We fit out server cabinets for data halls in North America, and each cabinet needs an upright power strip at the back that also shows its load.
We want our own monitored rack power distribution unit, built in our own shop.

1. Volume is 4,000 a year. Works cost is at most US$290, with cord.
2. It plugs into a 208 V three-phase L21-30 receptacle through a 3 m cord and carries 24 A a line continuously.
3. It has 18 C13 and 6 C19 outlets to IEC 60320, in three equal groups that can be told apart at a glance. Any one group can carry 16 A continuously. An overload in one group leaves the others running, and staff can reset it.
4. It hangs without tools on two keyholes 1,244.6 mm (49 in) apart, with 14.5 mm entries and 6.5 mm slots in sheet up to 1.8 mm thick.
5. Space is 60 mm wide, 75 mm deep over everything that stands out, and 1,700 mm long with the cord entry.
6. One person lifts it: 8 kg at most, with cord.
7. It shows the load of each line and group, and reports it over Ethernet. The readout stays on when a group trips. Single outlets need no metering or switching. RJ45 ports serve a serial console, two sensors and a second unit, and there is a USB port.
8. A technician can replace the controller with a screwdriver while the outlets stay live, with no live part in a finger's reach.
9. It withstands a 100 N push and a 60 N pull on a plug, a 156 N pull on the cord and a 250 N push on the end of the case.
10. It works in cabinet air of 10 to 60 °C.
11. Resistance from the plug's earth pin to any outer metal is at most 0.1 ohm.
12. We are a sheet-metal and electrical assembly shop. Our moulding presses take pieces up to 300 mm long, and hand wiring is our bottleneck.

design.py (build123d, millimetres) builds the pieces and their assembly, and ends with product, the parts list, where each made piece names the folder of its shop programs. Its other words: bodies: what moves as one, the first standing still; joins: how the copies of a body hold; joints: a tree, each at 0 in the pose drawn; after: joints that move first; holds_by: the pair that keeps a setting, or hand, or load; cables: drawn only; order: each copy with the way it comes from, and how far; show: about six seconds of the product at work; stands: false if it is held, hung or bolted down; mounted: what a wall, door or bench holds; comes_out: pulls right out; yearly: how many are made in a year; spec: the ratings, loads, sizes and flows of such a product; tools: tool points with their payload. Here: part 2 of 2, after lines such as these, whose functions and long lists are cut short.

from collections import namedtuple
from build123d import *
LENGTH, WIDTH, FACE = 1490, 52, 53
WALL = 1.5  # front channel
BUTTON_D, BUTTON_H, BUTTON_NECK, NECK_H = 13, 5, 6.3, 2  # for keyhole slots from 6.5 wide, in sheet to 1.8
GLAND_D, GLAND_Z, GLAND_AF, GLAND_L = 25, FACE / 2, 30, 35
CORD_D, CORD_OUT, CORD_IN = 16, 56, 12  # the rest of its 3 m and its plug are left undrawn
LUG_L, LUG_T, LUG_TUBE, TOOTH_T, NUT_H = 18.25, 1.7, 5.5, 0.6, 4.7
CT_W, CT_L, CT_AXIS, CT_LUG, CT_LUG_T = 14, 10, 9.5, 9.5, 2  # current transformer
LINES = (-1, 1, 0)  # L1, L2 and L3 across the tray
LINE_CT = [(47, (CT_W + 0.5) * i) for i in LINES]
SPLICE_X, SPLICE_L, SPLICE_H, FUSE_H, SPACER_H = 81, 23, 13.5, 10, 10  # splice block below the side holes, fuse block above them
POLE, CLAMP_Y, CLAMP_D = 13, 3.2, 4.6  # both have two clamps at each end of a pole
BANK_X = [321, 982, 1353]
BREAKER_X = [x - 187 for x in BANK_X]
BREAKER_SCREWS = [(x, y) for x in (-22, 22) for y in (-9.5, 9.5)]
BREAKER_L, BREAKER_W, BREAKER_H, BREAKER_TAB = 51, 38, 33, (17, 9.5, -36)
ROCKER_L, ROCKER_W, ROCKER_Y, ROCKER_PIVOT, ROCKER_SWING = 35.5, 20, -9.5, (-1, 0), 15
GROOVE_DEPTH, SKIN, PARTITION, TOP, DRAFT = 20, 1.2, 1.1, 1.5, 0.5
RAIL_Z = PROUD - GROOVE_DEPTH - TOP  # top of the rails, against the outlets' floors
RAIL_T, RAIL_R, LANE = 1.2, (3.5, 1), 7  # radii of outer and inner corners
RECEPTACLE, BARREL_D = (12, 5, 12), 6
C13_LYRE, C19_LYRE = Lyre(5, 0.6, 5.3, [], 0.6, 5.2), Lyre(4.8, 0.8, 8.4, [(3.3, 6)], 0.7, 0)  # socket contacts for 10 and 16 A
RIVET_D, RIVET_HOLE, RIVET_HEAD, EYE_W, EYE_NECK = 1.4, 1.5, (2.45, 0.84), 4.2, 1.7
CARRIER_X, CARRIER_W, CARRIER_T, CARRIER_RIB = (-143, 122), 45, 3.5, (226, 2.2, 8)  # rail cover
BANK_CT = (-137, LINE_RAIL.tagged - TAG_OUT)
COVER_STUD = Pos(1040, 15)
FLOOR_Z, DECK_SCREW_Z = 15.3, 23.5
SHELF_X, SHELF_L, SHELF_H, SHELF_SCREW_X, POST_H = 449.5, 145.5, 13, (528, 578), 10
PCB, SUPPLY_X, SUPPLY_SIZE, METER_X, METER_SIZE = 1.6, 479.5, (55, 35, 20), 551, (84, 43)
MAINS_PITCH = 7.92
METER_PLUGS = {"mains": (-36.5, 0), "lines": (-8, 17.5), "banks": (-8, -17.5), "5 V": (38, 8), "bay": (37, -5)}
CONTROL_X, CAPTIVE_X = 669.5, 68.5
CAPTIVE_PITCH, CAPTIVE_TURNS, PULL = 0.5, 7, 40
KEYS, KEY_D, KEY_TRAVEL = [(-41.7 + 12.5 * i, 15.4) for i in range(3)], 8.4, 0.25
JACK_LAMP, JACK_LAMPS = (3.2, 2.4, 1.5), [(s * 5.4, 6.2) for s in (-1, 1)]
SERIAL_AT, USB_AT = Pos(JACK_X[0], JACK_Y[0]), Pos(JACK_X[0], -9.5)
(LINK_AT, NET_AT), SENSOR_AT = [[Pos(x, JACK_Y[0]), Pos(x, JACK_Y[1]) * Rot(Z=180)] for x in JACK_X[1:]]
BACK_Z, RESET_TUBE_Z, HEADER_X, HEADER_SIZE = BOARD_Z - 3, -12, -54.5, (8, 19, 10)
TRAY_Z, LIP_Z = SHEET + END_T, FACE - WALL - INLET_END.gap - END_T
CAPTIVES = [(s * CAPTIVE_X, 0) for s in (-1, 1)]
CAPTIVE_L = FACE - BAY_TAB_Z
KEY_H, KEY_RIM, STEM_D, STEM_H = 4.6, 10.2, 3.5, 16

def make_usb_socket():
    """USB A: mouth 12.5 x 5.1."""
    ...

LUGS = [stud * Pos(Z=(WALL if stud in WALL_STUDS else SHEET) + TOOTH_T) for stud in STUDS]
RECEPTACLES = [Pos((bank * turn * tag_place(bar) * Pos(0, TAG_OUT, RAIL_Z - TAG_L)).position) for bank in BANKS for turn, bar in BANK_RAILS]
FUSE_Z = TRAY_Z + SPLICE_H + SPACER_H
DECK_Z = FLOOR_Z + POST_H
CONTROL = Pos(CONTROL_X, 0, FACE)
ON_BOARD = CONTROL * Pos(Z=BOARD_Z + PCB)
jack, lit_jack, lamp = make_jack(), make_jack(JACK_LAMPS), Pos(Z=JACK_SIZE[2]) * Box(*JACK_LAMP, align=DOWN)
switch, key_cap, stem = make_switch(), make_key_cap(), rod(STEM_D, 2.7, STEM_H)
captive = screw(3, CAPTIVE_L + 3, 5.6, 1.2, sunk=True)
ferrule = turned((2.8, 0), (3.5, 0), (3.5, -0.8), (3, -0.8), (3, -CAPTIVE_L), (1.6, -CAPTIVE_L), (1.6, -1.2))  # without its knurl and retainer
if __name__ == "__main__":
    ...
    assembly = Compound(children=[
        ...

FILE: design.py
        ON_BOARD * LINK_AT * lit_jack,  # Link jack-1
        ON_BOARD * LINK_AT * Pos(*JACK_LAMPS[0]) * lamp,  # Green link lamp-1
        ON_BOARD * LINK_AT * Pos(*JACK_LAMPS[1]) * lamp,  # Amber link lamp-1
        ON_BOARD * NET_AT * lit_jack,  # Network jack-1
        ON_BOARD * NET_AT * Pos(*JACK_LAMPS[0]) * lamp,  # Green network lamp-1

        ON_BOARD * NET_AT * Pos(*JACK_LAMPS[1]) * lamp,  # Amber network lamp-1
        *[ON_BOARD * place * jack for place in SENSOR_AT],  # Sensor jack
        ON_BOARD * USB_AT * make_usb_socket(),  # USB socket-1
        *[ON_BOARD * Pos(x, y) * switch for x, y in KEYS],  # Key switch
        *[ON_BOARD * Pos(x, y) * stem for x, y in KEYS],  # Key stem
        *[ON_BOARD * Pos(x, y, STEM_H + TOP - KEY_H) * key_cap for x, y in KEYS],  # Key cap
        *[CONTROL * Pos(x, y) * ferrule for x, y in CAPTIVES],  # Ferrule
        *[CONTROL * Pos(x, y) * captive for x, y in CAPTIVES],  # Captive screw
    ])
    assembly.location = Pos(Z=BUTTON_H)


# ---------------------------------------------------------------- product
def spot(x, y, z):
    return [x, y, z + BUTTON_H]


def copies(name, last, first=1):
    return [f"{name}-{i}" for i in range(first, last + 1)]


def of_bank(name, bank, count):
    return copies(name, (bank + 1) * count, bank * count + 1)


def on_rail(rail_number, kind):
    return of_bank(f"C13 {kind}", rail_number, 6) + of_bank(f"C19 {kind}", rail_number, 2)


def put(names, way=None, travel=20):
    return {"put": [names] if isinstance(names, str) else names, **({"from": way, "travel": travel} if way else {})}


def group(name, *steps):
    return {"group": name, "steps": list(steps)}


def from_sides(names, travel=10):
    return [put(names[0::2], NEAR, travel), put(names[1::2], FAR, travel)]


def thread(d, pitch, start, end, male=True):
    return {"male": male, "d": d, "pitch": pitch, "from": start, "to": end}


def made(folder, material, finish, **more):
    return {"folder": folder, "material": material, "finish": finish, **more}


def bought(name, material, finish, grams, **more):
    return {"bought": name, "material": material, "finish": finish, "grams": grams, **more}


RIGHT, LEFT, FAR, NEAR, ABOVE, BELOW = [1, 0, 0], [-1, 0, 0], [0, 1, 0], [0, -1, 0], [0, 0, 1], [0, 0, -1]
COLOURS = {"Black": "#25282e plastic", "Grey": "#6e7070 plastic", "White": "#f6f6f6 plastic"}
BLOCKS = [f"{colour} C13 block-1" for colour in COLOURS]
OUTLETS = [name for colour in COLOURS for name in copies(f"{colour} C19 outlet", 2)]
LABELS = [f"{colour} label-1" for colour in COLOURS]
RAILS = [name for b in range(3) for name in (f"Line rail-{2 * b + 1}", f"Earth rail-{b + 1}", f"Line rail-{2 * b + 2}")]
FEEDS = [((0, 1), (1, -1)), ((2, -1), (1, 1)), ((0, -1), (2, 1))]  # each breaker's near and far pole: its line, and which clamp of the splice block
LAMPS = {"Green": "#a5d9ae plastic", "Amber": "#efdca6 plastic"}
JACKS = {"link": "RJ45 jack, vertical, shielded, with two lamps", "network": "RJ45 jack, vertical, shielded, with 10/100 magnetics and two lamps"}
JACK_LAMP_COPIES = [f"{colour} {port} lamp-1" for port in JACKS for colour in LAMPS]
ON_CONTROLLER_BOARD = ["Display-1", "Serial jack-1", "Link jack-1", "Network jack-1", "USB socket-1", *copies("Sensor jack", 2)]


def wire(d, colour, *points):
    """A lead through (x, y, z, direction) points of the case."""
    return {"d": d, "finish": f"{colour} plastic", "through": [["case", spot(*p[:3]), p[3]] for p in points]}


def lug_end(lug, way):
    return (*(lug * Pos(LUG_L - 1, 0, LUG_TUBE / 2)).position, way)


def to_shelf(start, y, end, layer=0):
    """Along the back to the gap before the shelf, up, over what stands on it and down into a plug; a pair lies in two layers."""
    way = RIGHT if start < SHELF_X else LEFT
    lane_z, gap, over = 10 + layer, SHELF_X - 4 - layer * way[0], FACE - 4.5 + layer * way[0]
    run = [(gap + 8, y, over, RIGHT), (end[0] - 9, end[1], over, RIGHT)] if end[0] > SUPPLY_X else [
        ((gap + end[0]) / 2, (y + end[1]) / 2, over - 3, [end[0] - gap, end[1] - y, 0])]
    return [(start, y, lane_z, way), (gap - 10 * way[0], y, lane_z, way), (gap, y, lane_z + 10, ABOVE), (gap, y, over - 8, ABOVE), *run, (*end, BELOW)]


def on_meter(plug, dx=0, dy=0):
    return METER_X + METER_PLUGS[plug][0] + dx, METER_PLUGS[plug][1] + dy, DECK_Z + PCB + 4


def clamp(line, side, end, z):
    """In a clamp of the splice block or the fuse block, at its cord end (-1) or its far end."""
    return SPLICE_X + end * (SPLICE_L / 2 - 4), POLE * LINES[line] + side * CLAMP_Y, z


def barrel(bank, rail_number):
    return (*(RECEPTACLES[3 * bank + rail_number] * Pos(1 - RECEPTACLE[0] / 2, 0, -BARREL_D / 2)).position, RIGHT)

def harness():  # the breakers' push-on receptacles, the plug housings and the ties are left undrawn
    splice_z, fuse_z, ct_z, tab_z = TRAY_Z + SPLICE_H / 2, FUSE_Z + FUSE_H / 2, TRAY_Z + CT_AXIS, FACE - WALL + BREAKER_TAB[2]
    bank_ct_z, low, drop, clear, plug_z = FACE + RAIL_Z - CARRIER_T - CT_AXIS, 5.5, SPLICE_X + 20, SPLICE_X + 34, DECK_Z + PCB + 8
    colours, wires = ("black", "red", "blue"), []
    for i, ((x, y), colour, out) in enumerate(zip(LINE_CT, colours, (-1, 1, -1))):
        tap = clamp(i, -out, -1, splice_z)
        wires.append(wire(4, colour, (CORD_IN, y / 3.5, GLAND_Z - 2, RIGHT), (x - 6, y, ct_z, RIGHT), (x + 6, y, ct_z, RIGHT), (*clamp(i, out, -1, splice_z), RIGHT)))  # the cord's core, 10 AWG
        wires.append(wire(2.8, colour, (*tap, LEFT), (tap[0] - 15, tap[1], (splice_z + fuse_z) / 2, ABOVE), (*tap[:2], fuse_z, RIGHT)))  # 14 AWG, 60 long, to its fuse
        leads = [(-out, 5 * LINES[i], on_meter("mains", dy=LINES[i] * MAINS_PITCH))] + [(out, POLE * out, (SUPPLY_X - 24, 4 * out, plug_z))] * (i < 2)
        for side, lane, end in leads:  # 16 AWG from the fuse to the meter, and from two of them to the supply
            wires.append(wire(2.2, colour, (*clamp(i, side, 1, fuse_z), RIGHT), (drop, lane, 22, BELOW), *to_shelf(clear, lane, end)))
    for i, s in enumerate((-1, 1)):  # the supply's 5 V
        x, y, z = on_meter("5 V", dy=s)
        wires.append(wire(1.5, colours[1 - i], (SUPPLY_X + 24, 2 * s, plug_z, ABOVE), (SUPPLY_X + 33, 2 * s, FACE - 8, RIGHT), (x - 8, y, FACE - 8, RIGHT), (x, y, z, BELOW)))
    for b, (at, bank, feeds) in enumerate(zip(BREAKER_X, BANK_X, FEEDS)):
        line_x, load_x, ct_x = at - BREAKER_TAB[0], at + BREAKER_TAB[0], bank + BANK_CT[0]
        onward = {-1: [(ct_x + x, BANK_CT[1], bank_ct_z, RIGHT) for x in (-CT_L / 2, CT_L / 2)], 1: [(bank + x, 11, bank_ct_z + 2.5, RIGHT) for x in (-130, 60)]}
        for s, (i, side) in zip((-1, 1), feeds):  # 10 AWG to each pole of the breaker, 12 AWG on to its rail
            start = clamp(i, side, 1, splice_z)
            run = [(x, start[1], low, RIGHT) for x in (clear, line_x - 30)] if b else []
            wires.append(wire(4, colours[i], (*start, RIGHT), *run, (line_x, s * BREAKER_TAB[1], tab_z, RIGHT)))
            wires.append(wire(3.3, colours[i], (load_x, s * BREAKER_TAB[1], tab_z, RIGHT), *onward[s], barrel(b, 1 + s)))
        wires.append(wire(3.3, "green", lug_end(LUGS[1 + b], BELOW), (ct_x, 15, 13, [1, -1, 0]), barrel(b, 1)))  # each bank has its own earth lead
        for k in (-1, 1):  # two leads from each transformer, tied inboard of the cover screws' tips
            (x, y), lane = LINE_CT[b], 15.5 + b
            wires.append(wire(1, "white", (x, y + k, ct_z + CT_W / 2, ABOVE), *[(u, y + k, 42, RIGHT) for u in (x + 16, drop - 8)], (drop + 2 + k / 2, lane, 26, BELOW),
                              *to_shelf(clear, lane, on_meter("lines", 4 * b - 4 + k), k / 2)))
            wires.append(wire(1, "white", (ct_x, k + BANK_CT[1], bank_ct_z - CT_W / 2, BELOW), *to_shelf(ct_x + (-14 if b else 14), -lane, on_meter("banks", 4 * b - 4 + k), k / 2)))
    wires.append(wire(4, "green", (CORD_IN, 0, GLAND_Z + 4, RIGHT), (55, -7, 46, RIGHT), (88, -7, 46, RIGHT), (102, 7, 44, FAR), (91, 21.5, 38, LEFT), lug_end(LUGS[0], LEFT)))  # the longest core
    wires.append(wire(4, "green", lug_end(LUGS[4], BELOW), (LUGS[4].position.X - 22, COVER_STUD.position.Y, low, LEFT), lug_end(LUGS[5], LEFT)))  # bonds the cover
    x, y, z = on_meter("bay")
    wires.append(wire(4, "grey", (x, y, z, ABOVE), (x + 6, y, z + 10, RIGHT), (x + 12, y, z, BELOW), (x + 12, y, 17, BELOW),
                      (x + 19, y, 9.6, RIGHT), (CONTROL_X + HEADER_X, y, FLOOR_Z - 1, ABOVE)))  # ten leads to the bay, drawn as one
    return wires


def bank_steps(b):
    rails = RAILS[3 * b:3 * b + 3]
    return [group(f"block {b + 1}", put(BLOCKS[b]), *from_sides(of_bank("Block insert", b, 2))),
            put(f"@block {b + 1}", ABOVE, 30), *from_sides(of_bank("Block screw", b, 2)), put(OUTLETS[2 * b:2 * b + 2], ABOVE, 30),
            *[group(f"riveted {name}", put(name), put(on_rail(i, "contact"), ABOVE), put(on_rail(i, "rivet"), BELOW, 5)) for i, name in enumerate(rails, 3 * b)],
            *[put(f"@riveted {name}", BELOW, 60) for name in rails],  # one at a time, in sight
            group(f"cover {b + 1}", put(f"Rail cover-{b + 1}"), put(f"Current transformer-{b + 4}", BELOW), put(f"Transformer screw-{b + 1}", BELOW)),
            put(f"@cover {b + 1}", BELOW, 60), put(of_bank("Rail cover screw", b, 6), BELOW, 45), put(of_bank("Receptacle", b, 3), BELOW, 40),
            put([f"Breaker-{b + 1}", f"Rocker-{b + 1}"], BELOW, 60), put(of_bank("Breaker screw", b, 4), ABOVE), put(LABELS[b], ABOVE)]


SUNK = bought("countersunk screw M3 x 6, undercut head, cross recess", "steel", "blackened steel", 0.4, threads=[thread(3, 0.5, [0, 0, -1.1], [0, 0, -6])])
BONDING = {**SUNK, "bought": "countersunk earthing screw M3 x 6, undercut head with serrations, cross recess", "finish": "zinc steel"}  # bites into the bare countersink
BREAKER = "circuit breaker, two-pole, hydraulic-magnetic, flat rocker switch, 240 V 20 A"
GLAND = "strain relief cable gland M25 x 1.5 with clamping claws, cord 13 to 17 mm, black nylon"
SWITCH = "tactile switch 6 x 6 x 16, through-hole, 3.2 N"
CAPTIVE = "flush captive panel screw M3 with knurled ferrule"
TOOTHED = "toothed lock washer DIN 6798 A M5"
EARTH_STACK = ("Toothed washer", "Earth lug", "Earth nut")
UNDONE = 360 * CAPTIVE_TURNS

product = {
    "name": "Vertical monitored rack PDU",
    "yearly": 4000,
    "pieces": {
        "Channel": made("channel", "steel DC01", "#1d1d1d paint"),
        "Rear cover": made("rear_cover", "steel DC01", "#1d1d1d paint"),
        "Inlet plate": made("inlet_plate", "steel DC01", "#1d1d1d paint"),
        "End plate": made("end_plate", "steel DC01", "#1d1d1d paint"),
        "Shelf": made("shelf", "galvanised steel DX51D", "zinc steel"),
        "Bay": made("bay", "galvanised steel DX51D", "zinc steel"),
        "Mounting button": made("button", "free-cutting steel 11SMnPb30", "zinc steel"),
        **{f"{colour} C13 block": made("c13_block", "PC V0", finish) for colour, finish in COLOURS.items()},
        **{f"{colour} C19 outlet": made("c19_outlet", "PC V0", finish) for colour, finish in COLOURS.items()},
        **{f"{colour} label": made("label", "PC V0", finish) for colour, finish in COLOURS.items()},
        "C13 contact": made("c13_contact", "phosphor bronze", "tin", flexible=True),
        "C19 contact": made("c19_contact", "phosphor bronze", "tin", flexible=True),
        "Line rail": made("line_rail", "copper", "tin"),
        "Earth rail": made("earth_rail", "copper", "tin"),
        "Rail cover": made("rail_cover", "PC V0", "black plastic"),
        "Liner": made("liner", "PC V0", "black plastic"),
        "Bezel": made("bezel", "PC-ABS V0", "#1d1d1d plastic"),
        "Controller back": made("controller_back", "PC-ABS V0", "#1d1d1d plastic"),
        "Key cap": made("key_cap", "PC-ABS V0", "white plastic"),
        "Window": made("window", "PC", "clear"),
        "Controller board": made("controller_board", "FR4", "green circuit board"),
        "Meter board": made("meter_board", "FR4", "green circuit board"),
        **{name: BONDING for name in ("Cover screw", "Foot screw", "Block screw", "Deck screw")},
        "Breaker screw": SUNK,
        **{f"{name} rivet": {"bought": f"RIVET {RIVET_D}x{lyre.t + RAIL_T:g}", "material": "copper", "finish": "copper"} for name, lyre in (("C13", C13_LYRE), ("C19", C19_LYRE))},
        **{name: {"bought": size} for name, size in {
            "Button nut": "CLINCH M4", "Button screw": "ISO10642 M4x10", "Earth screw nut": "CLINCH M5", "Earth stud": "STUD M5x10", "Earth nut": "ISO4032 M5",
            "Transformer stud": "STUD M3x8", "Transformer nut": "ISO4032 M3", "Splice stud": "STUD M3x20", "Fuse block screw": "ISO7045 M3x14",
            "Block insert": "INSERT M3x4", "Rail cover screw": "TAPPING 2.9x9.5", "Transformer screw": "TAPPING 2.9x9.5", "Controller screw": "TAPPING 2.2x13",
            "Board standoff": "STANDOFF M3x10", "Board screw": "ISO7045 M3x6", "Socket screw": "ISO7045 M3x6"}.items()},
        "Earth screw": {"bought": "ISO7045 M5x8", "finish": "#9fd39f paint"},  # it and its washer are green-dyed zinc, which conducts
        "Green washer": bought(TOOTHED, "steel", "#9fd39f paint", 0.3),
        "Toothed washer": bought(TOOTHED, "steel", "zinc steel", 0.3),
        "Earth lug": bought("bare ring terminal 6 mm2, M5", "copper, tinned", "tin", 2.2),
        "Gland": bought(GLAND, "pa6", "black plastic", 19, threads=[thread(GLAND_D, 1.5, [0, 0, 0], [0, 0, -9])]),
        "Gland locknut": bought(GLAND, "pa6", "black plastic", 3, threads=[thread(GLAND_D, 1.5, [0, 0, 0], [0, 0, 6], male=False)]),
        "Power cord": {"bought": "mains cord 4 x 10 AWG, 3 m, with NEMA L21-30P plug, 208 V 30 A", "material": "rubber", "finish": "black rubber"},
        "Current transformer": bought("current transformer 30 A, 1000:1, with fixing lug", "pbt", "black plastic", 9),
        "Splice block": bought("chassis terminal block, 3 poles, 4 spring clamps a pole, 6 mm2, 500 V 41 A", "pa6 V0", "white plastic", 28),
        "Fuse block": bought("fuse terminal block, 3 poles, 4 spring clamps a pole, with ceramic fuses 5 x 20, T 1 A 250 V, breaking 1500 A", "pa6 V0", "grey plastic", 22),
        "Fuse standoff": bought("hexagon spacer M3 x 10, tapped through", "brass", "brass", 1.6, threads=[thread(3, 0.5, [0, 0, 0], [0, 0, SPACER_H], male=False)]),
        "Receptacle": bought("insulated locking flag receptacle 9.5 x 1.2, crimped on 2.5 to 6 mm2, a spring clip for its tab", "brass, tinned", "yellow plastic", 2.5),
        "Breaker": bought(BREAKER, "bakelite", "black plastic", 120, threads=[thread(3, 0.5, [x, y, 0], [x, y, -6.5], male=False) for x, y in BREAKER_SCREWS]),
        "Rocker": bought(BREAKER, "pa6", "#2b2b2b plastic", 3),
        "Power supply": bought("open frame power supply 100-240 V to 5 V, 1 A, 5 W, with fuse and varistor", "circuit board", "green circuit board", 28),
        "Bay socket": bought("blind-mate panel socket, 10-way, 3 mm pitch, on floating bushes, float 1", "pa6", "black plastic", 4),
        "Controller header": bought("blind-mate board header, 10-way, 3 mm pitch, earth pins leading", "pa6", "black plastic", 2),
        "Display": bought("OLED display module 128 x 64, I2C, 3.3 V 0.1 W", "glass", "#27406b plastic", 7),
        "Light pipe": bought("press-fit light pipe 3 x 15 with collar", "pc", "#5fd04a plastic", 0.1),  # clear, lit green
        "Serial jack": bought("RJ45 jack, vertical", "pbt", "black plastic", 3),
        "Sensor jack": bought("RJ45 jack, vertical", "pbt", "black plastic", 3),
        "Link jack": bought(JACKS["link"], "pbt", "nickel", 4, inside="black plastic"),
        "Network jack": bought(JACKS["network"], "pbt", "nickel", 5, inside="black plastic"),
        **{f"{colour} {port} lamp": bought(name, "pc", finish, 0.02) for port, name in JACKS.items() for colour, finish in LAMPS.items()},
        "USB socket": bought("USB A socket, vertical", "steel", "nickel", 2),
        "Key switch": bought(SWITCH, "pa6", "black plastic", 0.25),
        "Key stem": bought(SWITCH, "pom", "black plastic", 0.15),
        "Ferrule": bought(CAPTIVE, "steel", "blackened steel", 1),
        "Captive screw": bought(CAPTIVE, "steel", "dark grey steel", 0.7, threads=[thread(3, CAPTIVE_PITCH, [0, 0, -CAPTIVE_L + 1], [0, 0, -CAPTIVE_L - 3])]),
    },
    "bodies": {
        "case": ["Channel-1"],
        "controller": ["Bezel-1", "Window-1", "Light pipe-1", "Controller board-1", "Controller back-1", "Controller header-1", *ON_CONTROLLER_BOARD, *JACK_LAMP_COPIES,
                       *copies("Controller screw", 6), *copies("Key switch", 3), *copies("Ferrule", 2)],
        **{f"screw {i}": [f"Captive screw-{i}"] for i in (1, 2)},
        **{f"key {i}": [f"Key stem-{i}", f"Key cap-{i}"] for i in (1, 2, 3)},
        **{f"rocker {i}": [f"Rocker-{i}"] for i in (1, 2, 3)},
    },
    "joins": [
        *[[name, "Rear cover-1", "press"] for name in [*copies("Button nut", 2), "Earth stud-6"]],
        *[[name, "Inlet plate-1", "press"] for name in ["Earth screw nut-1", *copies("Transformer stud", 3), *copies("Splice stud", 2)]],
        *[[name, "Channel-1", "press"] for name in copies("Earth stud", 5)],
        *[[name, "Shelf-1", "press"] for name in copies("Board standoff", 8)],
        *[[name, BLOCKS[b], "press"] for b in range(3) for name in of_bank("Block insert", b, 2)],  # knurled and melted in
        *[[name, "Channel-1", "snap"] for name in OUTLETS],
        *[[name, "Channel-1", "glue"] for name in LABELS],
        *[[name, "Rear cover-1", "glue"] for name in copies("Liner", 3)],
        *[[name, rail_name, "solder"] for i, rail_name in enumerate(RAILS) for name in on_rail(i, "contact")],  # the rivet holds, the solder conducts
        *[[f"Receptacle-{i}", rail_name, "clamp"] for i, rail_name in enumerate(RAILS, 1)],
        *[[name, "Controller board-1", "solder"] for name in ["Controller header-1", *ON_CONTROLLER_BOARD, *copies("Key switch", 3)]],
        *[[name, "Bezel-1", "press"] for name in ["Light pipe-1", *copies("Ferrule", 2)]],
        *[[f"Key cap-{i}", f"Key stem-{i}", "press"] for i in (1, 2, 3)],
        ["Window-1", "Bezel-1", "glue"],
        ["Power cord-1", "Gland-1", "clamp"],
    ],
    "joints": [
        {"name": "swap", "type": "slide", "on": "case", "moves": "controller", "at": spot(CONTROL_X, 0, FACE), "axis": ABOVE, "range": [0, PULL],
         "comes_out": True, "holds_by": "hand", "after": {f"undo {i}": UNDONE for i in (1, 2)}},  # by hand only once its two screws are undone
        *[{"name": f"undo {i}", "type": "screw", "on": "controller", "moves": f"screw {i}", "at": spot(CONTROL_X + x, y, FACE), "axis": ABOVE,
           "pitch": CAPTIVE_PITCH, "range": [0, UNDONE]} for i, (x, y) in enumerate(CAPTIVES, 1)],
        *[{"name": f"press {i}", "type": "slide", "on": "controller", "moves": f"key {i}", "at": spot(CONTROL_X + x, y, FACE), "axis": BELOW,
           "range": [0, KEY_TRAVEL]} for i, (x, y) in enumerate(KEYS, 1)],
        *[{"name": f"trip {i}", "type": "hinge", "on": "case", "moves": f"rocker {i}", "at": spot(x + ROCKER_PIVOT[0], ROCKER_Y, FACE - WALL + ROCKER_PIVOT[1]),
           "axis": NEAR, "range": [0, ROCKER_SWING], "holds_by": [f"Breaker-{i}", f"Rocker-{i}"]} for i, x in enumerate(BREAKER_X, 1)],
    ],
    "cables": harness(),
    "order": [  # the harness is wired before the inlet plate goes home, and the earth studs are pressed in before the coat
        put("Channel-1"), put(copies("Earth stud", 5), FAR),
        *[{"put": copies(name, 5), "path": [[0, -20, 0], [0, 0, -60]]} for name in EARTH_STACK],
        *bank_steps(0), *bank_steps(1), *bank_steps(2),
        group("shelf", put("Shelf-1"), put(copies("Board standoff", 8), BELOW), put(["Power supply-1", "Meter board-1"], ABOVE), put(copies("Board screw", 8), ABOVE)),
        group("bay", put("Bay-1"), put("Bay socket-1", ABOVE, 40), put(copies("Socket screw", 2), ABOVE, 40)),
        put("@shelf", BELOW, 60), put("@bay", BELOW, 60), *from_sides(copies("Deck screw", 8)),
        group("inlet", put("Inlet plate-1"), put(copies("Transformer stud", 3) + copies("Splice stud", 2), BELOW), put("Earth screw nut-1", BELOW, 5),
              put("Gland-1", LEFT), put("Gland locknut-1", RIGHT, 10), put("Power cord-1", LEFT, 60),
              put(copies("Current transformer", 3), ABOVE), put(copies("Transformer nut", 3), ABOVE), put("Splice block-1", ABOVE),
              put(copies("Fuse standoff", 2), ABOVE), put("Fuse block-1", ABOVE), put(copies("Fuse block screw", 2), ABOVE)),
        put("@inlet", BELOW, 60), put("Green washer-1", ABOVE), put("Earth screw-1", ABOVE),
        group("back", put("Rear cover-1"), put("Earth stud-6", BELOW), put(copies("Button nut", 2) + copies("Liner", 3), ABOVE), *[put(f"{name}-6", ABOVE) for name in EARTH_STACK],
              put(copies("Mounting button", 2), BELOW), put(copies("Button screw", 2), BELOW)),
        put("@back", BELOW, 60), *from_sides(copies("Cover screw", 14)), put("End plate-1", RIGHT, 25), put(copies("Foot screw", 6), BELOW),
        group("board", put("Controller board-1"), put(ON_CONTROLLER_BOARD + JACK_LAMP_COPIES, ABOVE), put("Controller header-1", BELOW),
              *[put([f"Key switch-{i}", f"Key stem-{i}"], ABOVE) for i in (1, 2, 3)], put(copies("Key cap", 3), ABOVE)),
        group("controller", put("Bezel-1"), put("Window-1", ABOVE), put("Light pipe-1", BELOW), *[put([f"Ferrule-{i}", f"Captive screw-{i}"], ABOVE) for i in (1, 2)],
              put("@board", BELOW, 30), put("Controller back-1", BELOW), put(copies("Controller screw", 6), BELOW)),
        put("@controller", ABOVE, PULL),
    ],
    "show": [
        {"light": True, "seconds": 0.5},
        {"move": {"press 1": KEY_TRAVEL}, "seconds": 0.3}, {"move": {"press 1": 0, "press 2": KEY_TRAVEL}, "seconds": 0.3},
        {"move": {"press 2": 0, "trip 2": ROCKER_SWING}, "seconds": 0.4}, {"move": {"trip 2": 0}, "seconds": 0.6},
        {"move": {"undo 1": UNDONE, "undo 2": UNDONE}, "seconds": 1},
        {"move": {"swap": PULL}, "seconds": 1.2}, {"move": {"swap": 0}, "seconds": 1.2}, {"move": {"undo 1": 0, "undo 2": 0}, "seconds": 1},
    ],
    "stands": False,
    "mounted": copies("Mounting button", 2),
    "spec": {
        "size": [LENGTH + CORD_OUT, WIDTH, None], "volts": 208, "ip": 20,
        "watts": 8600,  # what it passes on, over three lines of 24 A; it uses about 25 itself
        "mates": [[BLOCKS[0], "C13"], [OUTLETS[0], "C19"], ["Network jack-1", "RJ45 jack"]],
        "swap": {"pull": ABOVE, "grip": "Bezel-1", "tools": True, "undo": copies("Captive screw", 2)},
        "amps": {**{name: 16 for name in copies("Line rail", 6)}, "C13 contact-1": 10, "C19 contact-1": 16},
        "live": {name: 208 for i, rail_name in enumerate(RAILS) if rail_name.startswith("Line") for name in [rail_name, *on_rail(i, "contact")]},
        "loads": [{"on": "End plate-1", "newtons": 250, "way": LEFT}, {"on": "Gland-1", "newtons": 156, "way": LEFT},  # a steady push on the case, a pull on the cord
                  {"on": BLOCKS[1], "newtons": 100, "way": BELOW}, {"on": OUTLETS[-1], "newtons": 60, "way": ABOVE}],  # a plug pushed home, a plug pulled
    },
}
